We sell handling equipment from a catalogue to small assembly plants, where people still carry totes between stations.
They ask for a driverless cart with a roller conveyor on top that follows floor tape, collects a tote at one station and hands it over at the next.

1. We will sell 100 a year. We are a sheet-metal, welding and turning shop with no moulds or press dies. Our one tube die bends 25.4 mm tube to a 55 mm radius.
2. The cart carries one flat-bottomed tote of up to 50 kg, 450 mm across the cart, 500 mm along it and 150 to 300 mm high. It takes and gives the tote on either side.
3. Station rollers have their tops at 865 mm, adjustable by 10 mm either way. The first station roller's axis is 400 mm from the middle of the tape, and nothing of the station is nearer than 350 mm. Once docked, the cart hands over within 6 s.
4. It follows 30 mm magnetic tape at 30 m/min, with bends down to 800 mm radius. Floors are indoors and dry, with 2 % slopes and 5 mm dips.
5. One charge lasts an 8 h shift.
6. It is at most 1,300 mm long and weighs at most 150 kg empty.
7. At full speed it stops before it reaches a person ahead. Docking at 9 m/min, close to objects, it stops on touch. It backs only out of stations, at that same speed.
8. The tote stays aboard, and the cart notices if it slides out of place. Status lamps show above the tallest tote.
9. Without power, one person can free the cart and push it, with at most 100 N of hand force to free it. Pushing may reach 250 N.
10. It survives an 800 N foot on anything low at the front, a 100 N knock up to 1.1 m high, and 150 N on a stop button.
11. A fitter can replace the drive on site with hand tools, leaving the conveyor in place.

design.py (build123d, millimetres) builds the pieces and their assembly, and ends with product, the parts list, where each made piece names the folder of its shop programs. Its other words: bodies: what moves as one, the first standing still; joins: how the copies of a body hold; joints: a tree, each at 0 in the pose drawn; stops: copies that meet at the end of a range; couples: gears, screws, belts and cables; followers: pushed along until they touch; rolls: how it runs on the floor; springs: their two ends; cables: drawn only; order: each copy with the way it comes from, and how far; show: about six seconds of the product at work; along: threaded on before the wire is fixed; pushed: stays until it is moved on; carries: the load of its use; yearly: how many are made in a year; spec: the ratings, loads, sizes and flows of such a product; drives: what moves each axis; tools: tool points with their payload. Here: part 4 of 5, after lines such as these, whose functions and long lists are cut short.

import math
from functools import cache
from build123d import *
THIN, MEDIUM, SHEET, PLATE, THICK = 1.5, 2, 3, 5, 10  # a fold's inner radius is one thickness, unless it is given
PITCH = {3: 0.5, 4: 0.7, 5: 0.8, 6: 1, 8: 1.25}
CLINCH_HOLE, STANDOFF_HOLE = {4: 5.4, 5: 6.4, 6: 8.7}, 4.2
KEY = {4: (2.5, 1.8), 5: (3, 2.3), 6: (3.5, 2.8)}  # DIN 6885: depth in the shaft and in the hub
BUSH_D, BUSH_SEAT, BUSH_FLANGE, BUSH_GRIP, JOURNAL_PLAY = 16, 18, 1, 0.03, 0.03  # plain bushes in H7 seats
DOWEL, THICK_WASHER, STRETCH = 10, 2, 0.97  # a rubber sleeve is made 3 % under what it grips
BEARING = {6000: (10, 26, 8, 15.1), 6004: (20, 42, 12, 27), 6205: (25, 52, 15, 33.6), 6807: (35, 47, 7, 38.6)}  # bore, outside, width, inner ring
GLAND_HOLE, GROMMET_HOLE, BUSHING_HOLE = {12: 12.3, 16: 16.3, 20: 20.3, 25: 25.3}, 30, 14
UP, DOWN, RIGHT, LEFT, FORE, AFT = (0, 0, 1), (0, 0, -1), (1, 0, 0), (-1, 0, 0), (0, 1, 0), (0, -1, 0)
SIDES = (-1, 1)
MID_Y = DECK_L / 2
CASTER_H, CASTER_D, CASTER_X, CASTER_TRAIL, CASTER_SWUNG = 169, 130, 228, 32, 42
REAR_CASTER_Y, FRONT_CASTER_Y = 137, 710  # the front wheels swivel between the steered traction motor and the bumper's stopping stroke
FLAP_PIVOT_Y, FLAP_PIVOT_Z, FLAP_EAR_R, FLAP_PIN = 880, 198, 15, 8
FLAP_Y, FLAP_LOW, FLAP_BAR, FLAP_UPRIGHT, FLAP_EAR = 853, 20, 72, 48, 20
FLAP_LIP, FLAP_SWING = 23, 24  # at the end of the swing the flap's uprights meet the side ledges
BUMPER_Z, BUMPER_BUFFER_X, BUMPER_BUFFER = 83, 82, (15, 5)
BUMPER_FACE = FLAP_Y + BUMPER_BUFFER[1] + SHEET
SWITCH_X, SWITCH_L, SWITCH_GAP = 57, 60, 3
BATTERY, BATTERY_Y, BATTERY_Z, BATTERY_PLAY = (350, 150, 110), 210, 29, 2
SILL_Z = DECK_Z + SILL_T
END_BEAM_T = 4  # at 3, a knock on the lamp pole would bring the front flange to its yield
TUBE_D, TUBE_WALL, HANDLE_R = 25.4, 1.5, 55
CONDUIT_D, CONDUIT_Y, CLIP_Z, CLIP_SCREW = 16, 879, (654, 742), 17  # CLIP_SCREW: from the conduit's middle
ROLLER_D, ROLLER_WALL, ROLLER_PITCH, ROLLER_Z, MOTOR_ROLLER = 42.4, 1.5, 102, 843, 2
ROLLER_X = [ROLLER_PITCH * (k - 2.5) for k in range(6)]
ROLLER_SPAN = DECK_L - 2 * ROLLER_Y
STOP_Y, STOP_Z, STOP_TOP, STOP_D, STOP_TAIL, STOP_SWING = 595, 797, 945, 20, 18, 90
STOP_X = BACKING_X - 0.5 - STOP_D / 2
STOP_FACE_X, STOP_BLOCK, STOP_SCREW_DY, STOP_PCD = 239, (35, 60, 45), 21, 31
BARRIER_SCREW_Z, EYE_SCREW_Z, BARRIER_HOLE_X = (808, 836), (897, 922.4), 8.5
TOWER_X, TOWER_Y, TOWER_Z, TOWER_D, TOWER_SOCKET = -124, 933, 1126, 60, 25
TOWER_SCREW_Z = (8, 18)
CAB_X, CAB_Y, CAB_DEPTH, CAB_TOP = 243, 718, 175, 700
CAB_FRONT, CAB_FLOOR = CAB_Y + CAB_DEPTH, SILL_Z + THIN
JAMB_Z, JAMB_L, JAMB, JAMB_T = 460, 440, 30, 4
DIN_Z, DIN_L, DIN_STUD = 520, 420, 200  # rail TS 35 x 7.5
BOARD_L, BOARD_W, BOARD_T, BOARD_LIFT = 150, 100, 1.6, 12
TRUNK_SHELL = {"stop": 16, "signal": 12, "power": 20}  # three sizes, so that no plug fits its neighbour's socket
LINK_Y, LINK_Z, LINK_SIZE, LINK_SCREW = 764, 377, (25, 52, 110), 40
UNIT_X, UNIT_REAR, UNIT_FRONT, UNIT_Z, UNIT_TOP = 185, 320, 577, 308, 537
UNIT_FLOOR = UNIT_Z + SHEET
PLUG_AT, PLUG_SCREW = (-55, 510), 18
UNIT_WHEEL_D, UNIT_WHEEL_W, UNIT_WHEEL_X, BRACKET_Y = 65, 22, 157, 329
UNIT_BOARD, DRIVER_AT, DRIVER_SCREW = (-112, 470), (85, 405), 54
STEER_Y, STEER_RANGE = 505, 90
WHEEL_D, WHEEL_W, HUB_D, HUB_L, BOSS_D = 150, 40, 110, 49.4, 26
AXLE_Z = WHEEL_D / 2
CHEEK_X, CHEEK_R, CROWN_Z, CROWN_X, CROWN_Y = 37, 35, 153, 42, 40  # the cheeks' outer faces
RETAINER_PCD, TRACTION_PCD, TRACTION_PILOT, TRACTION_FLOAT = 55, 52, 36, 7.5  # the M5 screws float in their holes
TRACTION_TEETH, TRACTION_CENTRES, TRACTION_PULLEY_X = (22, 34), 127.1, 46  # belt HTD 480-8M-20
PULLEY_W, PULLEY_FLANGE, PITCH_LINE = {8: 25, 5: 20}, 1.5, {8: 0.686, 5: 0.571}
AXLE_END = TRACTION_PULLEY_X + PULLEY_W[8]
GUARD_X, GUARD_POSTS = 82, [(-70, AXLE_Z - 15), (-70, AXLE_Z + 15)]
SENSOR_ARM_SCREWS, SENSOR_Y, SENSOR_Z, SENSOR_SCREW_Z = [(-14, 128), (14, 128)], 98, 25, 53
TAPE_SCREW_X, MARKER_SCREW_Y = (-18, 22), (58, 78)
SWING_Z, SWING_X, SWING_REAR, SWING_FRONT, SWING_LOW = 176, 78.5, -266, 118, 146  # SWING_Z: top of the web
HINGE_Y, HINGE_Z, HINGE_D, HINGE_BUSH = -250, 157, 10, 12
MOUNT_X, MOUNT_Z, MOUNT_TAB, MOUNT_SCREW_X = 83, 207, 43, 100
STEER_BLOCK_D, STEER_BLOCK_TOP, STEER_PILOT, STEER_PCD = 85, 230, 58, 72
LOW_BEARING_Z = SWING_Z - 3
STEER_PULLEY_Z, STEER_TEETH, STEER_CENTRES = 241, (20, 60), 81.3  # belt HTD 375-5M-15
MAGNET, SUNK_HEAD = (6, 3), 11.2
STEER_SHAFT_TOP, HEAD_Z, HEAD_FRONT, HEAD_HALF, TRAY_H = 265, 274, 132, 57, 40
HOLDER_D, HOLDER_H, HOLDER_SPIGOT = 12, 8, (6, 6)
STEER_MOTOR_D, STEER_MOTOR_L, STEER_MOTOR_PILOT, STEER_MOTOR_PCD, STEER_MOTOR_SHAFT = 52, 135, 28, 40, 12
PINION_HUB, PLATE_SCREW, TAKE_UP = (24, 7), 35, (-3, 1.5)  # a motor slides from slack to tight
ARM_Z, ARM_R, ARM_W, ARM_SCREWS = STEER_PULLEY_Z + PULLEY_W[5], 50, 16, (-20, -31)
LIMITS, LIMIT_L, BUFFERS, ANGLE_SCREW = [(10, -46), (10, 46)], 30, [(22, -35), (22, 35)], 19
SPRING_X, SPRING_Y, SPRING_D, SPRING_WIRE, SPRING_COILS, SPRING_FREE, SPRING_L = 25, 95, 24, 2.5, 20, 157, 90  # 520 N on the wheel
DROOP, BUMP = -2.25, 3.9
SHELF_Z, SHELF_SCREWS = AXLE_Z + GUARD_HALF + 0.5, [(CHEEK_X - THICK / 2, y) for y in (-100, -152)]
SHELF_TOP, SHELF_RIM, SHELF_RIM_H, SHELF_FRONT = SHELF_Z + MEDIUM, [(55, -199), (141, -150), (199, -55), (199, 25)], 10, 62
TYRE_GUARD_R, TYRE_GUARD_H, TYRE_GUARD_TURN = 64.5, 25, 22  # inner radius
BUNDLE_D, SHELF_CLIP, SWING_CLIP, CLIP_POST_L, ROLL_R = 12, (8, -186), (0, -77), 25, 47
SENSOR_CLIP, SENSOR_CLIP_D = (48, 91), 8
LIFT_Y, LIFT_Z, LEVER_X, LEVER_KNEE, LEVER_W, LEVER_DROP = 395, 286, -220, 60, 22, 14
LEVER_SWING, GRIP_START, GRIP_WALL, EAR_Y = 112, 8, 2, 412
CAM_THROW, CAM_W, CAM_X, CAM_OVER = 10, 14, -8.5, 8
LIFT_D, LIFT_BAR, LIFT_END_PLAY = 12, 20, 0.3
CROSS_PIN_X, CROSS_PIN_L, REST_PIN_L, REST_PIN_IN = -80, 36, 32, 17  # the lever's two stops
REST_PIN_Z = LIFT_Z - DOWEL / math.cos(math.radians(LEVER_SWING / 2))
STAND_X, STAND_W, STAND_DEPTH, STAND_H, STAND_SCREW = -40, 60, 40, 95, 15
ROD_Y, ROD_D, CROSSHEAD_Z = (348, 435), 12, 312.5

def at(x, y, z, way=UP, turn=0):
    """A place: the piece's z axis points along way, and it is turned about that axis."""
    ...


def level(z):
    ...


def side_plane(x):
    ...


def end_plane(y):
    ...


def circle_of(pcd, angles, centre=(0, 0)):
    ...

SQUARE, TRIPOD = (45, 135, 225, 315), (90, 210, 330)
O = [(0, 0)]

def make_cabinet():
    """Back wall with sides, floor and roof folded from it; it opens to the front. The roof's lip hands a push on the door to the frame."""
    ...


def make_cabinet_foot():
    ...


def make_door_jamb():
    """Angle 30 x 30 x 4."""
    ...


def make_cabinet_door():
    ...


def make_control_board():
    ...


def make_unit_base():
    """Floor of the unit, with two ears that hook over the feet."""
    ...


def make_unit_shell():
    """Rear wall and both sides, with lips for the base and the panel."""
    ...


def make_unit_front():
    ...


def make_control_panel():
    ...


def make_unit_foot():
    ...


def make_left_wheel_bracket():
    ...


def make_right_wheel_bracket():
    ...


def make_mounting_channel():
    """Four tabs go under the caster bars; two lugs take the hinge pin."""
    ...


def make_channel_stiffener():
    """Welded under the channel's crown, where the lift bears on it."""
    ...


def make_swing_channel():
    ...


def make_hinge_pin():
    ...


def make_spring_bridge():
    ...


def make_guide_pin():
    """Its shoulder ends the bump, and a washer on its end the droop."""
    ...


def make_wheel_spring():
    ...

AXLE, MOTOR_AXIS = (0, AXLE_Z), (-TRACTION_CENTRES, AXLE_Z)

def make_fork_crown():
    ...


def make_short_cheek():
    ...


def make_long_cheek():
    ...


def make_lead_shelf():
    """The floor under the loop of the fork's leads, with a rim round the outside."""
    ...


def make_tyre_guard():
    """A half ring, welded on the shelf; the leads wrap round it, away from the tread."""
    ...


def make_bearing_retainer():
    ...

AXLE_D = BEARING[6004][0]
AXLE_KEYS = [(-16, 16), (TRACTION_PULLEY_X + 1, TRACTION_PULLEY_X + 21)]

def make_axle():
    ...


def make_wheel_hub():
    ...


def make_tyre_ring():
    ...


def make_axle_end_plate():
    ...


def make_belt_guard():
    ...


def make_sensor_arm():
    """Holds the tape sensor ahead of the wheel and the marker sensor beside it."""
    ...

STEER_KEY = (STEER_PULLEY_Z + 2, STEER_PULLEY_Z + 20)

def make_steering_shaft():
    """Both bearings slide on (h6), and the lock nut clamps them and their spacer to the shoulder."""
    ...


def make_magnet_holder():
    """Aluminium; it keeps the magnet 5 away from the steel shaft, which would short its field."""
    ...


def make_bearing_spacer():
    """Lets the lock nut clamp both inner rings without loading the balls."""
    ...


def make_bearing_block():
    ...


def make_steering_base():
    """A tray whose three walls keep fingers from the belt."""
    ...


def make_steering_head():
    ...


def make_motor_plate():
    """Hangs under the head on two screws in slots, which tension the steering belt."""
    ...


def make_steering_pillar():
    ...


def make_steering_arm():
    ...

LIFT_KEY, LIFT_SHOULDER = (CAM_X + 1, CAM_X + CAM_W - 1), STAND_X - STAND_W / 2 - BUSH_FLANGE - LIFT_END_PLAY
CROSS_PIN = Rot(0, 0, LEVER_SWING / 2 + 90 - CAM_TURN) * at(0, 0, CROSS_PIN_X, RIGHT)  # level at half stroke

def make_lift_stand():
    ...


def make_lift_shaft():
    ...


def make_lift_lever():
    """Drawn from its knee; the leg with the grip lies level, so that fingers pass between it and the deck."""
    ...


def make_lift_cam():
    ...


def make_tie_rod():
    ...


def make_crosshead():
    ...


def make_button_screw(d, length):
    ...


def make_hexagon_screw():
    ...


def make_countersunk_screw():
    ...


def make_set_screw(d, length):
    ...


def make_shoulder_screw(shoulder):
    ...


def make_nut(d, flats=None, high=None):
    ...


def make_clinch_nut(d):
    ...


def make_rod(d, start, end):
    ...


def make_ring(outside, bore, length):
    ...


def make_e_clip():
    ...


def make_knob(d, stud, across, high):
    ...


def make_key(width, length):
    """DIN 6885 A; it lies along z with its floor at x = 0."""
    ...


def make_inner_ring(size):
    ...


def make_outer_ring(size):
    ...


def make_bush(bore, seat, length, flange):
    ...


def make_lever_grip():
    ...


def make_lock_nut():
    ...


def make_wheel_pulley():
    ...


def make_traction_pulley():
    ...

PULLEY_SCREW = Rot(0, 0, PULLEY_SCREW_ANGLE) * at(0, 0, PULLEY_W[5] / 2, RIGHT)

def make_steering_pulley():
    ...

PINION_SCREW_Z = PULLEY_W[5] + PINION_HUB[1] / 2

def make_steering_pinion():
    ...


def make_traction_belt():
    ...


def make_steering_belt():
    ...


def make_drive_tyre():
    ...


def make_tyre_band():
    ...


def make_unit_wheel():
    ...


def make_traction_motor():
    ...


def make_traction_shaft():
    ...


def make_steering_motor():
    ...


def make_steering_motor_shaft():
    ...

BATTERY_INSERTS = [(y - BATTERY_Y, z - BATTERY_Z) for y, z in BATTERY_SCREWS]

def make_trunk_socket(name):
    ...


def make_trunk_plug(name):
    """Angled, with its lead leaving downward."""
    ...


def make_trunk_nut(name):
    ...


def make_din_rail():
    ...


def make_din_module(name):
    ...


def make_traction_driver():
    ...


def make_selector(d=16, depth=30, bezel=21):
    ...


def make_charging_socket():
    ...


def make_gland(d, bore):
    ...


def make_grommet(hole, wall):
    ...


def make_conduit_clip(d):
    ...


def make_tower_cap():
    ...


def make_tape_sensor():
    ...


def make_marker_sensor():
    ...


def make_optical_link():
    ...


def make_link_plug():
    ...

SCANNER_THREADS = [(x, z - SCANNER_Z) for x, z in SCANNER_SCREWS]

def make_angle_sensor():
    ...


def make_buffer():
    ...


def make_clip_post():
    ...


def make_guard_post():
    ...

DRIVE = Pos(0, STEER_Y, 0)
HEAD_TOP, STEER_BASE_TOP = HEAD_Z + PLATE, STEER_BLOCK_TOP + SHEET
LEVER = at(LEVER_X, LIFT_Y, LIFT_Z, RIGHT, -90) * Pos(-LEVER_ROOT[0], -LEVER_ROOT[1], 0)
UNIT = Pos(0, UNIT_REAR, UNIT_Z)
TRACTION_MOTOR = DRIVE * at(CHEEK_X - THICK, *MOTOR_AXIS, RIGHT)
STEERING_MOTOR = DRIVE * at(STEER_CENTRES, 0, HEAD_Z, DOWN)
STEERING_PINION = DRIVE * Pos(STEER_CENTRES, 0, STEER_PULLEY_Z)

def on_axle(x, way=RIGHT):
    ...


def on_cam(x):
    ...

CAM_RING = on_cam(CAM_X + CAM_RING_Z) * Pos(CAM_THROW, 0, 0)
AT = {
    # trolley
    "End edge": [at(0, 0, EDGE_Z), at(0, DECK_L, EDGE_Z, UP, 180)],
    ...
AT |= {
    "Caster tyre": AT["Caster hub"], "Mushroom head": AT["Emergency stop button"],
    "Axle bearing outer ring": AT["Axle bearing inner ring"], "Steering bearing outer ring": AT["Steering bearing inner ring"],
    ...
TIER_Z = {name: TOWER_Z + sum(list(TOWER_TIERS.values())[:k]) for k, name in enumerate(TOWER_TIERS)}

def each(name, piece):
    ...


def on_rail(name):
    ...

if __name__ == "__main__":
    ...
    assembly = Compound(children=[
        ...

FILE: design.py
        at(TOWER_X, TOWER_Y, TIER_Z["cap"]) * make_tower_cap(),  # Tower cap-1
        *each("Tower set screw", make_set_screw(5, 12)),  # Tower set screw

        at(0, CAB_Y, SILL_Z) * make_cabinet(),  # Cabinet-1
        *each("Door jamb", make_door_jamb()),  # Door jamb
        *each("Jamb screw, thread lock", make_button_screw(4, 6)),  # Jamb screw, thread lock
        at(0, CAB_FRONT, JAMB_Z) * make_cabinet_door(),  # Cabinet door-1
        *each("Door screw, thread lock", make_button_screw(4, 6)),  # Door screw, thread lock
        *each("Cabinet foot", make_cabinet_foot()),  # Cabinet foot
        *each("Cabinet foot screw, thread lock", make_button_screw(6, 14)),  # Cabinet foot screw, thread lock
        *each("Cabinet screw, thread lock", make_button_screw(5, 6)),  # Cabinet screw, thread lock
        at(0, CAB_Y + THIN, DIN_Z) * make_din_rail(),  # DIN rail-1
        *each("Rail stud", make_rod(4, 0, 8)),  # Rail stud
        *each("Stud nut, thread lock", make_nut(4)),  # Stud nut, thread lock
        on_rail("Main fuse"),  # Main fuse-1
        on_rail("Logic fuse"),  # Logic fuse-1
        on_rail("Charger fuse"),  # Charger fuse-1
        on_rail("Conveyor fuse"),  # Conveyor fuse-1
        on_rail("Inrush limiter"),  # Inrush limiter-1
        *each("Contactor", make_din_module("Contactor")),  # Contactor
        on_rail("Safety relay"),  # Safety relay-1
        on_rail("Travel relay"),  # Travel relay-1
        on_rail("Roller driver"),  # Roller driver-1
        on_rail("Terminal block"),  # Terminal block-1
        *each("Control board", make_control_board()),  # Control board
        *each("Board standoff", make_ring(STANDOFF_HOLE, 3, BOARD_LIFT)),  # Board standoff
        *each("Board screw", make_button_screw(3, 8)),  # Board screw
        *each("Trunk gland", make_gland(16, 10)),  # Trunk gland
        *each("Trunk gland nut", make_nut(16, 22, 5)),  # Trunk gland nut
        *each("Stop trunk socket", make_trunk_socket("stop")),  # Stop trunk socket
        *each("Stop trunk nut", make_trunk_nut("stop")),  # Stop trunk nut
        *each("Stop trunk plug", make_trunk_plug("stop")),  # Stop trunk plug
        *each("Signal trunk socket", make_trunk_socket("signal")),  # Signal trunk socket
        *each("Signal trunk nut", make_trunk_nut("signal")),  # Signal trunk nut
        *each("Signal trunk plug", make_trunk_plug("signal")),  # Signal trunk plug
        *each("Power trunk socket", make_trunk_socket("power")),  # Power trunk socket
        *each("Power trunk nut", make_trunk_nut("power")),  # Power trunk nut
        *each("Power trunk plug", make_trunk_plug("power")),  # Power trunk plug
        *each("Floor grommet", make_grommet(GROMMET_HOLE, THIN)),  # Floor grommet
        *each("Beam grommet", make_grommet(BUSHING_HOLE, END_BEAM_T)),  # Beam grommet
        *each("Pole grommet", make_grommet(BUSHING_HOLE, END_BEAM_T + PLATE)),  # Pole grommet
        *each("Unit grommet", make_grommet(GROMMET_HOLE, SHEET)),  # Unit grommet
        *each("Channel grommet", make_grommet(GROMMET_HOLE, SHEET)),  # Channel grommet
        *each("Fork gland", make_gland(20, 14)),  # Fork gland
        *each("Fork gland nut", make_nut(20, 24, 3)),  # Fork gland nut
        *each("Lead gland", make_gland(25, 18)),  # Lead gland
        *each("Lead gland nut", make_nut(25, 30, 5)),  # Lead gland nut
        *each("Conduit fitting", make_gland(20, CONDUIT_D + 1)),  # Conduit fitting
        *each("Conduit fitting nut", make_nut(20, 26, 5)),  # Conduit fitting nut
        *each("Link gland", make_gland(12, 6.5)),  # Link gland
        *each("Link gland nut", make_nut(12, 17, 5)),  # Link gland nut
        *each("Main switch", make_selector(22, 45, 30)),  # Main switch
        *each("Charging socket", make_charging_socket()),  # Charging socket
        *each("Switch nut", make_nut(22, 27, 4)),  # Switch nut
        at(-CAB_X, LINK_Y, LINK_Z) * make_optical_link(),  # Optical link-1
        *each("Link screw", make_button_screw(4, 8)),  # Link screw

        *each("Unit foot", make_unit_foot()),  # Unit foot
        *each("Foot screw, thread lock", make_button_screw(6, 12)),  # Foot screw, thread lock
        *each("Foot nut", make_nut(6)),  # Foot nut
        UNIT * make_unit_base(),  # Unit base-1
        *each("Unit knob", make_knob(6, 12, 25, 20)),  # Unit knob
        *each("Foot clinch nut", make_clinch_nut(6)),  # Foot clinch nut
        at(-UNIT_WHEEL_X, BRACKET_Y, UNIT_Z) * make_left_wheel_bracket(),  # Left wheel bracket-1
        at(UNIT_WHEEL_X, BRACKET_Y, UNIT_Z) * make_right_wheel_bracket(),  # Right wheel bracket-1
        *each("Bracket screw, thread lock", make_button_screw(5, 8)),  # Bracket screw, thread lock
        *each("Bracket clinch nut", make_clinch_nut(5)),  # Bracket clinch nut
        *each("Unit wheel", make_unit_wheel()),  # Unit wheel
        *each("Unit wheel axle", make_shoulder_screw(25)),  # Unit wheel axle
        *each("Unit wheel nut, thread lock", make_nut(6)),  # Unit wheel nut, thread lock
        UNIT * make_unit_shell(),  # Unit shell-1
        *each("Shell clinch nut", make_clinch_nut(4)),  # Shell clinch nut
        *each("Shell screw, thread lock", make_button_screw(4, 8)),  # Shell screw, thread lock
        UNIT * make_unit_front(),  # Unit front-1
        *each("Front clinch nut", make_clinch_nut(4)),  # Front clinch nut
        *each("Front screw, thread lock", make_button_screw(4, 8)),  # Front screw, thread lock
        *each("Brow screw, thread lock", make_button_screw(4, 8)),  # Brow screw, thread lock
        UNIT * make_control_panel(),  # Control panel-1
        *each("Panel screw, thread lock", make_button_screw(4, 8)),  # Panel screw, thread lock
        *each("Panel selector", make_selector()),  # Panel selector
        *each("Selector nut", make_nut(16, 19, 3)),  # Selector nut
        at(*PLUG_AT, UNIT_TOP) * make_link_plug(),  # Link plug-1
        *each("Plug screw", make_button_screw(4, 8)),  # Plug screw
        at(*DRIVER_AT, UNIT_FLOOR) * make_traction_driver(),  # Traction driver-1
        *each("Driver screw, thread lock", make_button_screw(4, 8)),  # Driver screw, thread lock
        *each("Driver clinch nut", make_clinch_nut(4)),  # Driver clinch nut

        DRIVE * make_mounting_channel(),  # Mounting channel-1
        at(0, LIFT_Y, MOUNT_Z - SHEET - THICK) * make_channel_stiffener(),  # Channel stiffener-1
        *each("Mounting screw, thread lock", make_button_screw(8, 12)),  # Mounting screw, thread lock
        DRIVE * make_swing_channel(),  # Swing channel-1
        *each("Hinge bush", make_bush(HINGE_D, HINGE_BUSH, 7, 18)),  # Hinge bush
        DRIVE * at(0, HINGE_Y, HINGE_Z, RIGHT) * make_hinge_pin(),  # Hinge pin-1
        *each("Hinge clip", make_e_clip()),  # Hinge clip
        *each("Wheel spring", make_wheel_spring()),  # Wheel spring
        DRIVE * at(0, SPRING_Y, MOUNT_Z) * make_spring_bridge(),  # Spring bridge-1
        *each("Bridge screw, thread lock", make_button_screw(5, 8)),  # Bridge screw, thread lock
        *each("Bridge clinch nut", make_clinch_nut(5)),  # Bridge clinch nut
        *each("Guide pin", make_guide_pin()),  # Guide pin
        *each("Guide pin screw, thread lock", make_button_screw(6, 12)),  # Guide pin screw, thread lock
        *each("Droop washer", make_ring(18, 6.4, 1.6)),  # Droop washer
        *each("Droop screw, thread lock", make_button_screw(6, 12)),  # Droop screw, thread lock
        at(STAND_X, LIFT_Y, MOUNT_Z) * make_lift_stand(),  # Lift stand-1
        *each("Stand screw, thread lock", make_button_screw(8, 25)),  # Stand screw, thread lock
        *each("Lift bush", make_bush(BUSH_D, BUSH_SEAT, 17, 24)),  # Lift bush
        at(STAND_X - STAND_W / 2 + REST_PIN_IN, LIFT_Y, REST_PIN_Z, LEFT) * make_rod(DOWEL, 0, REST_PIN_L),  # Rest pin-1
        on_cam(0) * CROSS_PIN * Pos(0, 0, -CROSS_PIN_L / 2) * make_rod(DOWEL, 0, CROSS_PIN_L),  # Cross pin-1
        on_cam(0) * make_lift_shaft(),  # Lift shaft-1
        LEVER * make_lift_lever(),  # Lift lever-1
        LEVER * make_lever_grip(),  # Lever grip-1
        on_cam(LIFT_KEY[0]) * Pos(LIFT_D / 2 - KEY[4][0], 0, 0) * make_key(4, LIFT_KEY[1] - LIFT_KEY[0]),  # Cam key-1
        on_cam(CAM_X) * make_lift_cam(),  # Lift cam-1
        CAM_RING * make_inner_ring(6807),  # Cam bearing inner ring-1
        CAM_RING * make_outer_ring(6807),  # Cam bearing outer ring-1
        on_cam(CAM_X + CAM_W) * make_ring(18, 5.5, THICK_WASHER),  # Cam washer-1
        on_cam(CAM_X + CAM_W + THICK_WASHER) * make_button_screw(5, 10),  # Cam screw, thread lock-1
        *each("Tie rod", make_tie_rod()),  # Tie rod
        *each("Tie rod screw, thread lock", make_button_screw(6, 16)),  # Tie rod screw, thread lock
        at(0, sum(ROD_Y) / 2, CROSSHEAD_Z) * make_crosshead(),  # Crosshead-1
        *each("Crosshead screw, thread lock", make_button_screw(6, 20)),  # Crosshead screw, thread lock

        DRIVE * Pos(0, 0, CROWN_Z) * make_fork_crown(),  # Fork crown-1
        DRIVE * Pos(-CHEEK_X, 0, 0) * make_short_cheek(),  # Short cheek-1
        DRIVE * Pos(CHEEK_X - THICK, 0, 0) * make_long_cheek(),  # Long cheek-1
        *each("Flange screw, thread lock", make_countersunk_screw()),  # Flange screw, thread lock
        on_axle(0) * make_wheel_hub(),  # Wheel hub-1
        on_axle(0) * make_drive_tyre(),  # Drive tyre-1
        on_axle(0) * make_tyre_band(),  # Tyre band-1
        on_axle(WHEEL_W / 2) * make_tyre_ring(),  # Tyre ring-1
        *each("Tyre ring screw, thread lock", make_button_screw(5, 12)),  # Tyre ring screw, thread lock
        on_axle(0) * make_axle(),  # Axle-1
        on_axle(AXLE_KEYS[0][0]) * Pos(AXLE_D / 2 - KEY[6][0], 0, 0) * make_key(6, AXLE_KEYS[0][1] - AXLE_KEYS[0][0]),  # Hub key-1
        on_axle(AXLE_KEYS[1][0]) * Pos(AXLE_D / 2 - KEY[6][0], 0, 0) * make_key(6, AXLE_KEYS[1][1] - AXLE_KEYS[1][0]),  # Pulley key-1
        *each("Axle bearing inner ring", make_inner_ring(6004)),  # Axle bearing inner ring
        *each("Axle bearing outer ring", make_outer_ring(6004)),  # Axle bearing outer ring
        *each("Bearing retainer", make_bearing_retainer()),  # Bearing retainer
        *each("Retainer screw, thread lock", make_button_screw(4, 12)),  # Retainer screw, thread lock
        on_axle(TRACTION_PULLEY_X) * make_wheel_pulley(),  # Wheel pulley-1
        *each("Axle end plate", make_axle_end_plate()),  # Axle end plate
        *each("Axle screw, thread lock", make_button_screw(8, 16)),  # Axle screw, thread lock
        TRACTION_MOTOR * make_traction_motor(),  # Traction motor-1
        TRACTION_MOTOR * make_traction_shaft(),  # Traction motor shaft-1
        *each("Traction motor washer", make_ring(15, 5.3, THICK_WASHER)),  # Traction motor washer
        *each("Traction motor screw, thread lock", make_hexagon_screw()),  # Traction motor screw, thread lock
        DRIVE * at(TRACTION_PULLEY_X, *MOTOR_AXIS, RIGHT) * make_traction_pulley(),  # Traction pulley-1
        DRIVE * at(AXLE_END, *MOTOR_AXIS, RIGHT) * make_ring(18, 6.4, 1.6),  # Traction pulley washer-1
        DRIVE * at(AXLE_END + 1.6, *MOTOR_AXIS, RIGHT) * make_button_screw(6, 12),  # Traction pulley screw, thread lock-1
        DRIVE * at(TRACTION_PULLEY_X, *AXLE, RIGHT, -90) * make_traction_belt(),  # Traction belt-1
        *each("Guard post", make_guard_post()),  # Guard post
        DRIVE * Pos(GUARD_X, 0, AXLE_Z) * make_belt_guard(),  # Belt guard-1
        *each("Guard screw, thread lock", make_button_screw(5, 8)),  # Guard screw, thread lock
        DRIVE * Pos(0, 0, SHELF_Z) * make_lead_shelf(),  # Lead shelf-1
        DRIVE * at(0, 0, SHELF_TOP, UP, TYRE_GUARD_TURN) * make_tyre_guard(),  # Tyre guard-1
        *each("Bundle clip", make_conduit_clip(BUNDLE_D)),  # Bundle clip
        *each("Bundle clip screw, thread lock", make_button_screw(4, 10)),  # Bundle clip screw, thread lock
        *each("Bundle clip nut", make_nut(4)),  # Bundle clip nut
        *each("Clip post, thread lock", make_clip_post()),  # Clip post, thread lock
        *each("Sensor clip", make_conduit_clip(SENSOR_CLIP_D)),  # Sensor clip
        *each("Sensor clip screw, thread lock", make_button_screw(4, 6)),  # Sensor clip screw, thread lock
        *each("Shelf screw, thread lock", make_button_screw(5, 10)),  # Shelf screw, thread lock
        DRIVE * make_sensor_arm(),  # Sensor arm-1
        *each("Sensor arm screw, thread lock", make_button_screw(5, 12)),  # Sensor arm screw, thread lock
        DRIVE * Pos(0, SENSOR_Y, SENSOR_Z) * make_tape_sensor(),  # Tape sensor-1
        DRIVE * Pos(-CHEEK_X - SHEET, 0, SENSOR_Z) * make_marker_sensor(),  # Marker sensor-1
        *each("Floor sensor screw", make_button_screw(4, 10)),  # Floor sensor screw

        DRIVE * make_steering_shaft(),  # Steering shaft-1
        DRIVE * make_bearing_block(),  # Bearing block-1
        *each("Block screw, thread lock", make_button_screw(6, 16)),  # Block screw, thread lock
        *each("Steering bearing inner ring", make_inner_ring(6205)),  # Steering bearing inner ring
        *each("Steering bearing outer ring", make_outer_ring(6205)),  # Steering bearing outer ring
        DRIVE * Pos(0, 0, LOW_BEARING_Z + BEARING[6205][2]) * make_bearing_spacer(),  # Bearing spacer-1
        DRIVE * Pos(0, 0, STEER_BLOCK_TOP) * make_lock_nut(),  # Steering lock nut-1
        DRIVE * Pos(0, 0, STEER_BLOCK_TOP) * make_steering_base(),  # Steering base-1
        *each("Steering base screw, thread lock", make_button_screw(6, 12)),  # Steering base screw, thread lock
        *each("Steering pillar", make_steering_pillar()),  # Steering pillar
        *each("Pillar screw, thread lock", make_button_screw(6, 12)),  # Pillar screw, thread lock
        DRIVE * Pos(0, 0, HEAD_Z) * make_steering_head(),  # Steering head-1
        *each("Steering head screw, thread lock", make_button_screw(6, 16)),  # Steering head screw, thread lock
        DRIVE * Pos(10 - KEY[6][0], 0, STEER_KEY[0]) * make_key(6, STEER_KEY[1] - STEER_KEY[0]),  # Steering key-1
        DRIVE * Pos(0, 0, STEER_PULLEY_Z) * make_steering_pulley(),  # Steering pulley-1
        DRIVE * Pos(0, 0, STEER_PULLEY_Z) * PULLEY_SCREW * Pos(0, 0, 22) * make_set_screw(5, 12),  # Steering pulley screw, thread lock-1
        DRIVE * Pos(0, 0, ARM_Z) * make_steering_arm(),  # Steering arm-1
        *each("Steering arm screw, thread lock", make_button_screw(4, 12)),  # Steering arm screw, thread lock
        DRIVE * Pos(0, 0, STEER_SHAFT_TOP) * make_magnet_holder(),  # Magnet holder-1
        DRIVE * Pos(0, 0, STEER_SHAFT_TOP + HOLDER_H - MAGNET[1]) * make_rod(MAGNET[0], 0, MAGNET[1]),  # Steering magnet-1
        DRIVE * Pos(STEER_CENTRES, 0, HEAD_Z - PLATE) * make_motor_plate(),  # Motor plate-1
        *each("Motor plate screw, thread lock", make_button_screw(5, 10)),  # Motor plate screw, thread lock
        STEERING_MOTOR * make_steering_motor(),  # Steering motor-1
        STEERING_MOTOR * make_steering_motor_shaft(),  # Steering motor shaft-1
        *each("Steering motor screw, thread lock", make_button_screw(5, 12)),  # Steering motor screw, thread lock
        STEERING_PINION * make_steering_pinion(),  # Steering pinion-1
        STEERING_PINION * at(0.01 - PINION_HUB[0] / 2, 0, PINION_SCREW_Z, LEFT) * make_set_screw(4, 6),  # Pinion set screw, thread lock-1
        DRIVE * Pos(0, 0, STEER_PULLEY_Z) * make_steering_belt(),  # Steering belt-1
        DRIVE * Pos(0, 0, HEAD_TOP) * make_angle_sensor(),  # Steering angle sensor-1
        *each("Angle sensor screw", make_button_screw(3, 8)),  # Angle sensor screw
        *each("Steering limit switch", make_rod(8, 0, LIMIT_L)),  # Steering limit switch
        *each("Limit switch nut", make_nut(8)),  # Limit switch nut
        *each("Steering buffer", make_buffer()),  # Steering buffer
    ])


# ================================================================ pieces
S235, S355, DC01, C45, FREE_CUTTING = "mild steel S235", "structural steel S355", "steel DC01", "steel C45", "free-cutting steel 11SMnPb30"
STAINLESS, ALUMINIUM, ACETAL = "stainless steel 304", "aluminium 6061-T6", "acetal (POM)"
WHITE, BLUE, BLACK, ZINC, DARK, RED = "white paint", "#2f2a66 paint", "black paint", "zinc steel", "black plastic", "#e8463c plastic"
CASTER, BUTTON, MUSHROOM = "plate caster 130, polyurethane tread, 150 kg", "push button 16 mm, 24 V", "emergency stop button 22 mm, two NC contacts"
TYRE = "press-on tyre 150 x 40, polyurethane on a steel band"
CAM_BEARING = "ball bearing 61807-2RS, 35 x 47 x 7"
AXLE_BEARING, STEER_BEARING, ROLLER_BEARING = "ball bearing 6004-2RS, 20 x 42 x 12", "ball bearing 6205-2RS, 25 x 52 x 15", "ball bearing 6000-2Z, 10 x 26 x 8"
TRUNK = {"stop": "keyed circular connector M16, 12 poles, 3 A, panel socket and angled plug", "signal": "keyed circular connector M12, B-coded, 5 poles, panel socket and angled plug",
         "power": "keyed circular connector M20, 4 poles, 25 A, panel socket and angled plug"}
PACK = "LiFePO4 battery 25.6 V 40 Ah with protection and thermistor, cut-off 40 A, keyed socket and plug"
TOWER = "LED signal tower 24 V 3 W, red and green, with buzzer"
WHEEL_MOTOR = "brushless motor 24 V 150 W 3000 rpm, planetary gearbox 30:1, 11.5 N m at the output, Hall encoder, spring brake 0.3 N m"
STEER_MOTOR = "DC motor 24 V 20 W 3000 rpm, planetary gearbox 100:1, with suppression capacitors"
STOP_MOTOR = "DC motor 24 V 6 W 4000 rpm, planetary gearbox 264:1, slip clutch 3 N m, absolute Hall sensor on the output, with suppression capacitors"
ROLLER_MOTOR = "brushless motor roller 42.4, 24 V 35 W, planetary gearbox 45:1, 2.6 N m at the tube, Hall encoder, spring brake"


def made(folder, material, finish):
    return {"folder": folder, "material": material, "finish": finish}


def standard(name, finish=None):
    return {"bought": name} | ({"finish": finish} if finish else {})


def screw(d, length, finish=None):
    return standard(f"ISO7380 M{d}x{length}", finish)


def unit(name, finish, grams, threads=(), **more):
    return {"bought": name, "finish": finish, "grams": grams} | ({"threads": threads} if threads else {}) | more


def male(d, z0, z1, pitch=None):
    return [{"male": True, "d": d, "pitch": pitch or PITCH[d], "from": [0, 0, z0], "to": [0, 0, z1]}]


def female(d, plane, points, depth, pitch=None):
    return [{"male": False, "d": d, "pitch": pitch or PITCH[d], "from": list(plane.from_local_coords((u, v, 0))), "to": list(plane.from_local_coords((u, v, depth)))} for u, v in points]


def ring_nut(d, pitch, high):
    return unit(f"lock nut M{d} x {pitch}, polyamide", DARK, 2, female(d, Plane.XY, O, high, pitch), material="PA6")


def grommet(hole, wall):
    return unit(f"rubber grommet for a hole of {hole} in a wall of {wall}", "black rubber", hole // 7, material="rubber")


def washer(d):
    return unit(f"large washer DIN 9021 M{d}", ZINC, d - 3, material="steel")


def thick_washer():
    return unit("heavy washer DIN 7349 M5", ZINC, 2.5, material="steel")


def key(width, length):
    return unit(f"parallel key DIN 6885 A {width}x{width}x{length}", "steel", round(width * width * length * 0.0075), material="steel")


def bush(sizes, grams):
    return unit(f"plain bush {sizes}, steel-backed PTFE", "bronze", grams, material="steel")


def knob(d, stud, across):
    return unit(f"fluted knob {across} with stud M{d} x {stud} and locking patch", DARK, 3 * d, male(d, 0, -stud))


WELD_NUT = unit("weld nut DIN 929 M6", "steel", 3, female(6, Plane.XY, O, 5), material="steel")
PIECES = {
    # trolley
    "Left edge": made("left_edge", S235, BLUE),
    "Right edge": made("right_edge", S235, BLUE),
    "End edge": made("end_edge", S235, BLUE),
    "Caster bar": made("caster_bar", S235, BLUE),
    "Corner block": made("corner_block", S235, BLUE),
    "Bumper stop": made("bumper_stop", S235, BLUE) | {"threads": female(12, end_plane(BUMPER_FACE - FLAP_Y), [(SWITCH_X, BUMPER_Z)], SHEET, 1)},
    "Scanner bracket": made("scanner_bracket", S235, BLUE),
    "Deck tray": made("deck_tray", "galvanised steel DX51D", "zinc steel"),
    "Deck clinch nut": standard("CLINCH M6"),
    "Deck rivet": standard("RIVET 6x5.5"),
    "Deck peg": unit("rubber buffer 12 x 18 with stud M6 x 8 and locking patch", "black rubber", 6, male(6, 0, -8)),
    "Fixed caster": unit(CASTER, ZINC, 520),
    "Swivel caster plate": unit(CASTER, ZINC, 480),
    "Swivel caster fork": unit(CASTER, ZINC, 420),
    "Caster hub": unit(CASTER, ZINC, 480),
    "Caster tyre": unit(CASTER, "#e0562c plastic", 140, material="TPU"),
    "Caster screw, thread lock": screw(8, 12, ZINC),
    "Bumper flap": made("bumper_flap", S235, BLACK),
    "Bumper pivot, thread lock": unit("shoulder screw DIN 923 M6 x 5", ZINC, 7, male(6, 0, -9), material="steel"),
    "Pivot weld nut": WELD_NUT,
    "Bumper switch": unit("inductive safety switch M12, 24 V, for the bumper", "nickel", 35, male(12, 0, SWITCH_L, 1)),
    "Bumper switch nut": standard("ISO4035 M12x1"),
    "Bumper bow": made("bumper_bow", S235, BLACK),
    "Bumper spring": made("bumper_spring", "spring steel", "blackened steel"),
    "Bumper buffer": unit("rubber buffer 15 x 5 with stud M5 x 6 and locking patch", "black rubber", 4, male(5, 0, -6)),
    "Obstacle sensor": unit("safety laser scanner 24 V 6 W, 180 degrees, two safe outputs, warning field, field sets switched by inputs and checked against wheel speed", DARK, 800,
                            female(5, end_plane(0), SCANNER_THREADS, -8)),
    "Obstacle sensor screw, thread lock": screw(5, 10),
    "Scanner grommet": grommet(BUSHING_HOLE, SHEET),
    "Battery tray": made("battery_tray", S235, BLACK),
    "Battery tray screw, thread lock": screw(6, 12, "blackened steel"),
    "Battery": unit(PACK, DARK, 10500, female(6, side_plane(BATTERY[0] / 2), BATTERY_INSERTS, -10)),
    "Battery screw, thread lock": screw(6, 12),
    "Battery plug": unit(PACK, DARK, 40),
    "Ledge clip": unit("cable clip 13", "white plastic", 3, material="PA6"),
    "Ledge clip screw, thread lock": screw(4, 6),
    # upper frame
    "Rear sill": made("rear_sill", S235, WHITE),
    "Front sill": made("front_sill", S235, WHITE),
    "Rear left post": made("rear_left_post", S235, WHITE),
    "Rear right post": made("rear_right_post", S235, WHITE),
    "Front right post": made("front_right_post", S235, WHITE),
    "Front left post": made("front_left_post", S235, WHITE),
    "Post screw, thread lock": screw(6, 6, ZINC),
    "Rear beam": made("rear_beam", S235, WHITE),
    "Front beam": made("front_beam", S235, WHITE),
    "Left beam": made("left_beam", S235, WHITE),
    "Right beam": made("right_beam", S235, WHITE),
    "Gusset": made("gusset", S235, WHITE),
    "Backing plate": made("backing_plate", S235, WHITE),
    "Frame knob": knob(8, 20, 30),
    "Handle": made("handle", S235, "chrome"),
    "Handle screw, thread lock": screw(6, 35, ZINC),
    "Handle nut": standard("ISO4032 M6"),
    "Handle core": made("handle_core", ALUMINIUM, "black anodised aluminium"),
    "Conduit clip": unit("conduit clip 16", "white plastic", 4, material="PA6"),
    "Loop clip": unit("conduit clip 20", "white plastic", 5, material="PA6"),
    "Lower clip screw": screw(4, 8),
    "Upper clip screw": screw(4, 10),
    "Loop clip screw": screw(4, 12),
    "Loop clip nut": standard("ISO10511 M4"),
    # conveyor
    "Rear rail": made("rear_rail", S235, WHITE),
    "Front rail": made("front_rail", S235, WHITE),
    "Guide plate": made("guide_plate", S235, WHITE),
    "Rail screw, thread lock": screw(6, 14),
    "Rail nut": standard("ISO4032 M6", "blackened steel"),
    "Roller tube": made("roller_tube", STAINLESS, "chrome"),
    "Roller head": made("roller_head", ACETAL, "light grey plastic"),
    "Roller cap": made("roller_cap", ACETAL, "light grey plastic"),
    "Roller shaft": made("roller_shaft", FREE_CUTTING, ZINC),
    "Roller spacer": made("roller_spacer", FREE_CUTTING, ZINC),
    "Roller bearing inner ring": unit(ROLLER_BEARING, "steel", 5, material="steel"),
    "Roller bearing outer ring": unit(ROLLER_BEARING, "steel", 14, material="steel"),
    "Roller screw, thread lock": standard("ISO4762 M6x16", "blackened steel"),
    "Motor roller": unit(ROLLER_MOTOR, ZINC, 1500, female(6, Plane.XY, O, 14) + male(12, ROLLER_SPAN, ROLLER_SPAN + 15, 1)),
    "Motor roller tube": unit(ROLLER_MOTOR, "chrome", 1200, material=STAINLESS),
    "Motor roller nut": standard("ISO4035 M12x1"),  # set with thread lock
    "Roller belt": unit("endless round belt, polyurethane 5 x 290", "grey rubber", 7, material="TPU"),
    "Load sensor": unit("diffuse photoelectric sensor M12, 24 V", "nickel", 25, male(12, 0, -20, 1)),
    "Load sensor nut": standard("ISO4035 M12x1"),
    # load stops and light barrier
    "Stop block": made("stop_block", ALUMINIUM, "aluminium"),
    "Stop bush": bush("16 x 18 x 30", 12),
    "Stop axle": made("stop_axle", C45, "blackened steel"),
    "Stop motor": unit(STOP_MOTOR, ZINC, 380, female(3, Plane.XY, circle_of(STOP_PCD, SQUARE), -7.5)),
    "Stop motor shaft": unit(STOP_MOTOR, "steel", 11),
    "Stop motor screw, thread lock": standard("ISO4762 M3x40"),
    "Stop pin": made("stop_pin", STAINLESS, "stainless steel"),
    "Stop set screw, thread lock": standard("ISO4026 M6x12"),
    "Stop block screw, thread lock": screw(6, 12),
    "Barrier post": made("barrier_post", STAINLESS, "stainless steel"),
    "Barrier foot": made("barrier_foot", S355, WHITE),
    "Barrier clinch nut": unit("self-clinching nut M5, hardened stainless, for stainless sheet to 90 HRB", "stainless steel", 1, female(5, level(-0.9), O, 2.9), material="stainless steel 420"),
    "Barrier eye": unit("through-beam photoelectric sensor 24 V, emitter or receiver", DARK, 15, female(3, end_plane(0), [(BARRIER_HOLE_X, z - EYE_SCREW_Z[0]) for z in EYE_SCREW_Z], 8)),
    "Barrier eye screw": screw(3, 8),
    "Barrier post screw, thread lock": screw(5, 10, ZINC),
    "Barrier foot screw, thread lock": screw(5, 8, ZINC),
    # button box and signal tower
    "Button box": made("button_box", DC01, WHITE),
    "Box lid": made("box_lid", DC01, WHITE),
    "Box spacer": made("box_spacer", FREE_CUTTING, ZINC),
    "Box stud": standard("STUD M5x40"),
    "Box nut": standard("ISO7040 M5"),
    "Lid screw, thread lock": screw(4, 8, ZINC),
    "Lid clinch nut": standard("CLINCH M4"),
    "Box button": unit(BUTTON, DARK, 10, male(16, 0, -10, 1)),
    "Black cap": unit(BUTTON, DARK, 2),

    "Green cap": unit(BUTTON, "#1f9a62 plastic", 2),
    "Red cap": unit(BUTTON, RED, 2),
    "Box button nut": ring_nut(16, 1, 3),
    "Emergency stop button": unit(MUSHROOM, DARK, 35, male(22, 0, -10, 1)),
    "Mushroom head": unit(MUSHROOM, RED, 10),
    "Mushroom nut": ring_nut(22, 1, 4),
    "Loop fitting": unit("conduit fitting M25 for conduit 20", DARK, 12, male(25, 0, -8, 1.5)),
    "Loop fitting nut": ring_nut(25, 1.5, 5),
    "Pole foot": made("pole_foot", S235, "#2a2c3c paint"),
    "Tower pole": made("tower_pole", S235, "#2a2c3c paint"),
    "Pole screw": screw(6, 20, ZINC),
    "Pole nut": standard("ISO7040 M6"),
    "Tower base": unit(TOWER, "white plastic", 160, female(5, end_plane(TUBE_D / 2), [(0, z) for z in TOWER_SCREW_Z], (TUBE_D - TOWER_D) / 2 + 1)),
    "Tower green lamp": unit(TOWER, "#1c7a4c plastic", 60),
    "Tower red lamp": unit(TOWER, RED, 50),
    "Tower cap": unit(TOWER, "white plastic", 15),
    "Tower set screw": standard("ISO4026 M5x12"),
    # cabinet
    "Cabinet": made("cabinet", DC01, WHITE),
    "Door jamb": made("door_jamb", S235, WHITE),
    "Jamb screw, thread lock": screw(4, 6, ZINC),
    "Cabinet door": made("cabinet_door", DC01, WHITE),
    "Door screw, thread lock": screw(4, 6),
    "Cabinet foot": made("cabinet_foot", FREE_CUTTING, ZINC),
    "Cabinet foot screw, thread lock": screw(6, 14),
    "Cabinet screw, thread lock": screw(5, 6),
    "DIN rail": unit("DIN rail TS 35 x 7.5", ZINC, 142, material="steel"),
    "Rail stud": standard("STUD M4x8"),
    "Stud nut, thread lock": standard("ISO4032 M4"),
    "Main fuse": unit("fuse holder with fuse 20 A, DIN clip", "grey plastic", 70),
    "Logic fuse": unit("fuse holder with fuse 3 A, DIN clip", "grey plastic", 70),
    "Charger fuse": unit("fuse holder with fuse 10 A, DIN clip", "grey plastic", 70),
    "Conveyor fuse": unit("fuse holder with fuse 5 A, DIN clip", "grey plastic", 70),
    "Inrush limiter": unit("inrush current limiter 24 V DC 25 A, precharge resistor 4.7 ohm with bypass, DIN clip", "grey plastic", 140),
    "Contactor": unit("DC contactor 25 A with mirror contact, coil 24 V with varistor, drops in 20 ms, DIN clip", "grey plastic", 380),
    "Safety relay": unit("safety relay 24 V, two channels, three contacts, feedback loop, manual reset, DIN clip", "grey plastic", 190),
    "Travel relay": unit("safety relay 24 V for two scanners with two outputs each, three contacts, automatic reset, DIN clip", "grey plastic", 190),
    "Roller driver": unit("motor roller driver 24 V 4 A with brake, speed pulse and alarm outputs, DIN clip", "grey plastic", 120),
    "Terminal block": unit("distribution terminal block 32 A, four groups, DIN clip", "grey plastic", 130),
    "Control board": made("control_board", "FR4", "green plastic"),
    "Board standoff": standard("STANDOFF M3x12"),
    "Board screw": screw(3, 8),
    "Trunk gland": standard("GLAND M16"),
    "Trunk gland nut": ring_nut(16, 1.5, 5),
    **{f"{name.title()} trunk socket": unit(TRUNK[name], DARK, shell + 4, male(shell, 0, -10, 1)) for name, shell in TRUNK_SHELL.items()},
    **{f"{name.title()} trunk nut": ring_nut(shell, 1, 3) for name, shell in TRUNK_SHELL.items()},
    **{f"{name.title()} trunk plug": unit(TRUNK[name], DARK, 2 * shell) for name, shell in TRUNK_SHELL.items()},
    "Floor grommet": grommet(GROMMET_HOLE, THIN),
    "Beam grommet": grommet(BUSHING_HOLE, END_BEAM_T),
    "Pole grommet": grommet(BUSHING_HOLE, END_BEAM_T + PLATE),
    "Unit grommet": grommet(GROMMET_HOLE, SHEET),
    "Channel grommet": grommet(GROMMET_HOLE, SHEET),
    "Fork gland": unit("split cable gland M20 with a four-hole insert", DARK, 10, male(20, 0, -8, 1.5)),
    "Fork gland nut": unit("lock nut M20 x 1.5, brass", "nickel", 5, female(20, Plane.XY, O, 3, 1.5), material="brass"),
    "Lead gland": unit("cable gland M25 with a multi-hole insert", DARK, 14, male(25, 0, -8, 1.5)),
    "Lead gland nut": ring_nut(25, 1.5, 5),
    "Conduit fitting": unit("conduit fitting M20 for conduit 16", DARK, 9, male(20, 0, -8, 1.5)),
    "Conduit fitting nut": ring_nut(20, 1.5, 5),
    "Link gland": standard("GLAND M12", DARK),
    "Link gland nut": ring_nut(12, 1.5, 5),
    "Main switch": unit("rotary main switch 24 V 32 A", DARK, 70, male(22, 0, -10, 1)),
    "Charging socket": unit("keyed charging socket 24 V 10 A", DARK, 30, male(22, 0, -10, 1)),
    "Switch nut": ring_nut(22, 1, 4),
    "Optical link": unit("optical data link 24 V, 4 bits each way", DARK, 150, female(4, side_plane(0), [(0, s * LINK_SCREW) for s in SIDES], -8)),
    "Link screw": screw(4, 8),
    # middle unit
    "Unit foot": made("unit_foot", S235, WHITE),
    "Foot screw, thread lock": screw(6, 12),
    "Foot nut": standard("ISO4032 M6", "blackened steel"),
    "Unit base": made("unit_base", S235, WHITE),
    "Unit knob": knob(6, 12, 25),
    "Foot clinch nut": standard("CLINCH M6"),
    "Left wheel bracket": made("left_wheel_bracket", S235, WHITE),
    "Right wheel bracket": made("right_wheel_bracket", S235, WHITE),
    "Bracket screw, thread lock": screw(5, 8),
    "Bracket clinch nut": standard("CLINCH M5"),
    "Unit wheel": unit("plain-bore nylon wheel 65 x 22", DARK, 75, material="PA6"),
    "Unit wheel axle": unit("shoulder screw DIN 923 M6 x 25", ZINC, 15, male(6, 0, -9), material="steel"),
    "Unit wheel nut, thread lock": standard("ISO4032 M6"),
    "Unit shell": made("unit_shell", DC01, WHITE),
    "Shell clinch nut": standard("CLINCH M4"),
    "Shell screw, thread lock": screw(4, 8),
    "Unit front": made("unit_front", DC01, WHITE),
    "Front clinch nut": standard("CLINCH M4"),
    "Front screw, thread lock": screw(4, 8, ZINC),
    "Brow screw, thread lock": screw(4, 8, "blackened steel"),
    "Control panel": made("control_panel", DC01, "#433c96 paint"),
    "Panel screw, thread lock": screw(4, 8),
    "Panel selector": unit("selector switch 16 mm, 24 V", DARK, 12, male(16, 0, -10, 1)),
    "Selector nut": ring_nut(16, 1, 3),
    "Link plug": unit("keyed hood connector with panel socket, 10 poles", DARK, 90, female(4, Plane.XY, [(0, s * PLUG_SCREW) for s in SIDES], 8)),
    "Plug screw": screw(4, 8),
    "Traction driver": unit("brushless motor driver 24 V 20 A, two-channel safe torque off, brake output with varistor, speed pulse and alarm outputs", "aluminium", 350),
    "Driver screw, thread lock": screw(4, 8),
    "Driver clinch nut": standard("CLINCH M4"),
    # suspension and lift
    "Mounting channel": made("mounting_channel", S235, BLACK),
    "Channel stiffener": made("channel_stiffener", S235, BLACK),
    "Mounting screw, thread lock": screw(8, 12),
    "Swing channel": made("swing_channel", S235, BLACK),
    "Hinge bush": bush("10 x 12 x 7, flange 18", 3),
    "Hinge pin": made("hinge_pin", C45, "blackened steel"),
    "Hinge clip": standard("DIN6799 8"),
    "Wheel spring": made("wheel_spring", "spring steel", "blackened steel"),
    "Spring bridge": made("spring_bridge", S235, BLACK),
    "Bridge screw, thread lock": screw(5, 8),
    "Bridge clinch nut": standard("CLINCH M5"),
    "Guide pin": made("guide_pin", FREE_CUTTING, ZINC),
    "Guide pin screw, thread lock": screw(6, 12),
    "Droop washer": washer(6),
    "Droop screw, thread lock": screw(6, 12),
    "Lift stand": made("lift_stand", ALUMINIUM, "black anodised aluminium"),
    "Stand screw, thread lock": screw(8, 25),
    "Lift bush": bush("16 x 18 x 17, flange 24", 9),
    "Rest pin": standard("ISO2338 10x32"),
    "Cross pin": standard("ISO2338 10x36"),
    "Lift shaft": made("lift_shaft", S355, WHITE),
    "Lift lever": made("lift_lever", S235, WHITE),
    "Lever grip": unit("push-on grip for flat bar 22 x 5, 145 long", "black rubber", 22, material="rubber"),
    "Cam key": key(4, 12),
    "Lift cam": made("lift_cam", C45, "blackened steel"),
    "Cam bearing inner ring": unit(CAM_BEARING, "steel", 11, material="steel"),
    "Cam bearing outer ring": unit(CAM_BEARING, "steel", 18, material="steel"),
    "Cam washer": unit("large washer DIN 440 M5", ZINC, 3.5, material="steel"),
    "Cam screw, thread lock": screw(5, 10),
    "Tie rod": made("tie_rod", FREE_CUTTING, "blackened steel"),
    "Tie rod screw, thread lock": screw(6, 16),
    "Crosshead": made("crosshead", C45, "blackened steel"),
    "Crosshead screw, thread lock": screw(6, 20),
    # fork and drive wheel
    "Fork crown": made("fork_crown", S235, BLACK),
    "Short cheek": made("short_cheek", S235, BLACK),
    "Long cheek": made("long_cheek", S235, BLACK),
    "Flange screw, thread lock": standard("ISO10642 M5x16"),
    "Wheel hub": made("wheel_hub", ALUMINIUM, "aluminium"),
    "Drive tyre": unit(TYRE, "#b8502a plastic", 340, material="TPU"),
    "Tyre band": unit(TYRE, "steel", 380, material="steel"),
    "Tyre ring": made("tyre_ring", S235, ZINC),
    "Tyre ring screw, thread lock": screw(5, 12),
    "Axle": made("axle", C45, "steel"),
    "Hub key": key(6, 32),
    "Pulley key": key(6, 20),
    "Axle bearing inner ring": unit(AXLE_BEARING, "steel", 20, material="steel"),
    "Axle bearing outer ring": unit(AXLE_BEARING, "steel", 49, material="steel"),
    "Bearing retainer": made("bearing_retainer", S235, BLACK),
    "Retainer screw, thread lock": screw(4, 12),
    "Wheel pulley": unit("timing pulley HTD 8M, 34 teeth, no flanges, bore 20 with keyway", "aluminium", 340, material=ALUMINIUM),
    "Axle end plate": made("axle_end_plate", S235, ZINC),
    "Axle screw, thread lock": screw(8, 16),
    "Traction motor": unit(WHEEL_MOTOR, "black paint", 2500, female(5, Plane.XY, circle_of(TRACTION_PCD, SQUARE), -12.5)),
    "Traction motor shaft": unit(WHEEL_MOTOR, "steel", 100, female(6, level(AXLE_END - 0.5 - CHEEK_X + THICK), O, -14)),
    "Traction motor washer": thick_washer(),
    "Traction motor screw, thread lock": standard("ISO4017 M5x20"),
    "Traction pulley": unit("timing pulley HTD 8M, 22 teeth, bore 14 with keyway", "aluminium", 140, material=ALUMINIUM),
    "Traction pulley washer": washer(6),
    "Traction pulley screw, thread lock": screw(6, 12),
    "Traction belt": unit("toothed belt HTD 480-8M-20", "black rubber", 55, material="rubber"),
    "Guard post": unit("hexagon spacer M5 x 45, male and female", ZINC, 18, male(5, 0, -8) + female(5, level(GUARD_X - CHEEK_X), O, -10), material="steel"),
    "Belt guard": made("belt_guard", DC01, BLACK),
    "Guard screw, thread lock": screw(5, 8),
    "Lead shelf": made("lead_shelf", S235, BLACK),
    "Tyre guard": made("tyre_guard", S235, BLACK),
    "Bundle clip": unit("cable clip 12", "white plastic", 3, material="PA6"),
    "Bundle clip screw, thread lock": screw(4, 10),
    "Bundle clip nut": standard("ISO4032 M4"),
    "Clip post, thread lock": unit("hexagon spacer M4 x 25, male and female", ZINC, 7, male(4, 0, -6) + female(4, level(CLIP_POST_L), O, -8), material="steel"),
    "Sensor clip": unit("cable clip 8", "white plastic", 2, material="PA6"),
    "Sensor clip screw, thread lock": screw(4, 6),
    "Shelf screw, thread lock": screw(5, 10),
    "Sensor arm": made("sensor_arm", STAINLESS, "stainless steel"),
    "Sensor arm screw, thread lock": screw(5, 12),
    "Tape sensor": unit("magnetic tape guide sensor 24 V, analogue and track-present outputs", DARK, 220, female(4, end_plane(0), [(x, SENSOR_SCREW_Z - SENSOR_Z) for x in TAPE_SCREW_X], -8)),
    "Marker sensor": unit("magnetic marker sensor 24 V, north and south outputs", DARK, 60, female(4, side_plane(0), [(y, SENSOR_SCREW_Z - SENSOR_Z) for y in MARKER_SCREW_Y], -8)),
    "Floor sensor screw": screw(4, 10),
    # steering
    "Steering shaft": made("steering_shaft", C45, "steel"),
    "Bearing block": made("bearing_block", ALUMINIUM, "black anodised aluminium"),
    "Block screw, thread lock": screw(6, 16),
    "Steering bearing inner ring": unit(STEER_BEARING, "steel", 40, material="steel"),
    "Steering bearing outer ring": unit(STEER_BEARING, "steel", 88, material="steel"),
    "Bearing spacer": made("bearing_spacer", FREE_CUTTING, "steel"),
    "Steering lock nut": unit("self-locking bearing nut KM5, M25 x 1.5", "steel", 28, female(25, Plane.XY, O, 7, 1.5), material="steel"),
    "Steering base": made("steering_base", S235, BLACK),
    "Steering base screw, thread lock": screw(6, 12),
    "Steering pillar": made("steering_pillar", FREE_CUTTING, ZINC),
    "Pillar screw, thread lock": screw(6, 12),
    "Steering head": made("steering_head", S235, BLACK),
    "Steering head screw, thread lock": screw(6, 16),
    "Steering key": key(6, 18),
    "Steering pulley": unit("timing pulley HTD 5M, 60 teeth, bore 20 with keyway", "aluminium", 360, female(5, Plane(PULLEY_SCREW).offset(10), O, 35) + female(4, level(PULLEY_W[5]), [(x, 0) for x in ARM_SCREWS], -9), material=ALUMINIUM),
    "Steering pulley screw, thread lock": standard("ISO4026 M5x12"),
    "Steering arm": made("steering_arm", S235, ZINC),
    "Steering arm screw, thread lock": screw(4, 12),
    "Magnet holder": made("magnet_holder", ALUMINIUM, "aluminium"),
    "Steering magnet": unit("NdFeB disc magnet 6 x 3, diametrically magnetised", "nickel", 0.6),
    "Motor plate": made("motor_plate", S235, BLACK),
    "Motor plate screw, thread lock": screw(5, 10),
    "Steering motor": unit(STEER_MOTOR, "black paint", 1150, female(5, Plane.XY, circle_of(STEER_MOTOR_PCD, SQUARE), -12.5)),
    "Steering motor shaft": unit(STEER_MOTOR, "steel", 40),
    "Steering motor screw, thread lock": screw(5, 12),
    "Steering pinion": unit("timing pulley HTD 5M, 20 teeth, one flange, bore 12 with keyway", "aluminium", 40, female(4, side_plane(-STEER_MOTOR_SHAFT / 2), [(0, PINION_SCREW_Z)], -6), material=ALUMINIUM),
    "Pinion set screw, thread lock": standard("ISO4026 M4x6"),
    "Steering belt": unit("toothed belt HTD 375-5M-15", "black rubber", 22, material="rubber"),
    "Steering angle sensor": unit("contactless Hall potentiometer 5 V, absolute", DARK, 20),
    "Angle sensor screw": screw(3, 8),
    "Steering limit switch": unit("inductive limit switch M8, 24 V", "nickel", 12, male(8, 0, LIMIT_L, 1)),
    "Limit switch nut": standard("ISO4035 M8x1"),
    "Steering buffer": unit("steel stop pin 10 x 12 in a urethane sleeve 14, stud M5", "black rubber", 9, male(5, 0, -PLATE)),
}


def copies(*names):
    """The copies of each piece that is named; a name with a number is that copy."""
    return [c for n in names for c in ([n] if n not in PIECES else [f"{n}-{k + 1}" for k in range(len(AT.get(n, [0])))])]


def some(name, *numbers):
    return [f"{name}-{k}" for k in numbers]


def half(name, k):
    """The first or the second half of a piece's copies."""
    n = len(AT[name]) // 2
    return copies(name)[(k - 1) * n:k * n]


def place_of(copy):
    name, _, number = copy.rpartition("-")
    return AT[name][int(number) - 1]


def axis_of(place):
    return tuple(round(v, 4) + 0 for v in place.z_axis.direction)


# ================================================================ bodies and joints
IDLER_NUMBERS = [k + 1 for k in range(len(ROLLER_X)) if k != MOTOR_ROLLER]
ROLLER_HEADS = {n: f"Roller head-{k + 1}" for k, n in enumerate(IDLER_NUMBERS)} | {MOTOR_ROLLER + 1: "Motor roller tube-1"}
HANDS, WHEELS = ("left", "right"), ("rear left wheel", "rear right wheel", "front left wheel", "front right wheel")

BODIES = {
    "frame": [],
    "swing": copies("Swing channel", "Hinge bush", "Fork gland", "Fork gland nut", "Clip post, thread lock", "Bundle clip-2", "Bundle clip screw, thread lock-2",
                    "Bearing block", "Block screw, thread lock", "Steering bearing outer ring", "Steering base", "Steering base screw, thread lock", "Steering pillar", "Pillar screw, thread lock",
                    "Steering head", "Steering head screw, thread lock", "Motor plate", "Motor plate screw, thread lock", "Steering motor", "Steering motor screw, thread lock", "Steering belt", "Steering angle sensor", "Angle sensor screw", "Steering limit switch",
                    "Limit switch nut", "Steering buffer", "Tie rod", "Tie rod screw, thread lock", "Crosshead", "Crosshead screw, thread lock"),
    "fork": copies("Fork crown", "Short cheek", "Long cheek", "Flange screw, thread lock", "Steering shaft", "Steering bearing inner ring", "Bearing spacer", "Steering lock nut", "Steering key", "Steering pulley",
                   "Steering pulley screw, thread lock", "Steering arm", "Steering arm screw, thread lock", "Magnet holder", "Steering magnet", "Axle bearing outer ring", "Bearing retainer", "Retainer screw, thread lock", "Traction motor",
                   "Traction motor washer", "Traction motor screw, thread lock", "Traction belt", "Guard post", "Belt guard", "Guard screw, thread lock", "Sensor arm", "Sensor arm screw, thread lock", "Tape sensor", "Marker sensor", "Floor sensor screw",
                   "Lead shelf", "Tyre guard", "Shelf screw, thread lock", "Bundle clip-1", "Bundle clip screw, thread lock-1", "Bundle clip nut", "Sensor clip", "Sensor clip screw, thread lock"),
    "drive wheel": copies("Wheel hub", "Tyre band", "Drive tyre", "Tyre ring", "Tyre ring screw, thread lock", "Axle", "Hub key", "Pulley key", "Axle bearing inner ring", "Wheel pulley", "Axle end plate", "Axle screw, thread lock"),
    "traction output": copies("Traction motor shaft", "Traction pulley", "Traction pulley washer", "Traction pulley screw, thread lock"),
    "steering output": copies("Steering motor shaft", "Steering pinion", "Pinion set screw, thread lock"),
    "lift lever": copies("Lift shaft", "Lift lever", "Lever grip", "Cross pin", "Cam key", "Lift cam", "Cam bearing inner ring", "Cam washer", "Cam screw, thread lock"),
    "cam ring": copies("Cam bearing outer ring"),
    "bumper": copies("Bumper flap", "Bumper bow"),
    f"roller {MOTOR_ROLLER + 1}": copies("Motor roller tube"),
    **{f"roller {n}": [f"Roller {p}-{k + 1}" for p in ("tube", "head", "cap")] + some("Roller bearing outer ring", 2 * k + 1, 2 * k + 2) for k, n in enumerate(IDLER_NUMBERS)},
    **{f"{hand} stop": [f"{p}-{k + 1}" for p in ("Stop pin", "Stop axle", "Stop motor shaft", "Stop set screw, thread lock")] for k, hand in enumerate(HANDS)},
    **{f"{hand} swivel": [f"Swivel caster fork-{k + 1}"] for k, hand in enumerate(HANDS)},
    **{wheel: [f"Caster hub-{k + 1}", f"Caster tyre-{k + 1}"] for k, wheel in enumerate(WHEELS)},
    **{f"{hand} unit wheel": [f"Unit wheel-{k + 1}"] for k, hand in enumerate(HANDS)},
}


def hinge(name, on, moves, point, axis, **more):
    return {"name": name, "type": "hinge", "on": on, "moves": moves, "at": list(point), "axis": list(axis)} | more


JOINTS = [
    hinge("suspension", "frame", "swing", (0, STEER_Y + HINGE_Y, HINGE_Z), RIGHT, range=[DROOP, BUMP]),
    hinge("steering", "swing", "fork", (0, STEER_Y, SWING_Z), UP, range=[-STEER_RANGE, STEER_RANGE]),
    hinge("steering motor", "swing", "steering output", (STEER_CENTRES, STEER_Y, HEAD_Z), UP),
    hinge("traction", "fork", "drive wheel", (0, STEER_Y, AXLE_Z), LEFT),
    hinge("traction motor", "fork", "traction output", (CHEEK_X, STEER_Y - TRACTION_CENTRES, AXLE_Z), LEFT),
    hinge("lift", "frame", "lift lever", (STAND_X, LIFT_Y, LIFT_Z), LEFT, range=[0, LEVER_SWING]),
    hinge("cam ring", "lift lever", "cam ring", CAM_RING.position, LEFT),
    hinge("bumper", "frame", "bumper", (0, FLAP_PIVOT_Y, FLAP_PIVOT_Z), LEFT, range=[0, FLAP_SWING]),
    *(hinge(f"roller {k + 1}", "frame", f"roller {k + 1}", (x, MID_Y, ROLLER_Z), FORE) for k, x in enumerate(ROLLER_X)),
    *(hinge(f"{hand} stop", "frame", f"{hand} stop", (s * STOP_X, STOP_Y, STOP_Z), LEFT, range=[0, STOP_SWING]) for s, hand in zip(SIDES, HANDS)),
    *(hinge(f"{hand} swivel", "frame", f"{hand} swivel", (s * CASTER_X, FRONT_CASTER_Y, CASTER_H - 20), UP) for s, hand in zip(SIDES, HANDS)),
    *(hinge(wheel, on, wheel, p.position, axis_of(p)) for wheel, on, p in zip(WHEELS, ("frame", "frame", "left swivel", "right swivel"), AT["Caster hub"])),
    *(hinge(f"{hand} unit wheel", "frame", f"{hand} unit wheel", p.position, FORE) for hand, p in zip(HANDS, AT["Unit wheel"])),
]

COUPLES = [
    {"follows": "traction motor", "drive": "traction", "between": ["Traction pulley-1", "Wheel pulley-1"], "belt": "Traction belt-1"},
    {"follows": "steering motor", "drive": "steering", "between": ["Steering pinion-1", "Steering pulley-1"], "belt": "Steering belt-1"},
    *({"follows": f"roller {a}", "drive": f"roller {b}", "between": [ROLLER_HEADS[a], ROLLER_HEADS[b]], "belt": f"Roller belt-{min(a, b)}"} for a, b in ((2, 3), (1, 2), (4, 3), (5, 4), (6, 5))),
]


# ================================================================ joins
def joined(kind, first, second):
    """Copy by copy where both are as many, else each with the one."""
    a, b = copies(*first), copies(*second)
    return [[p, q, kind] for p, q in (zip(a, b) if len(a) == len(b) else ((p, q) for p in a for q in b))]


POSTS = ["Rear left post", "Rear right post", "Front left post", "Front right post"]
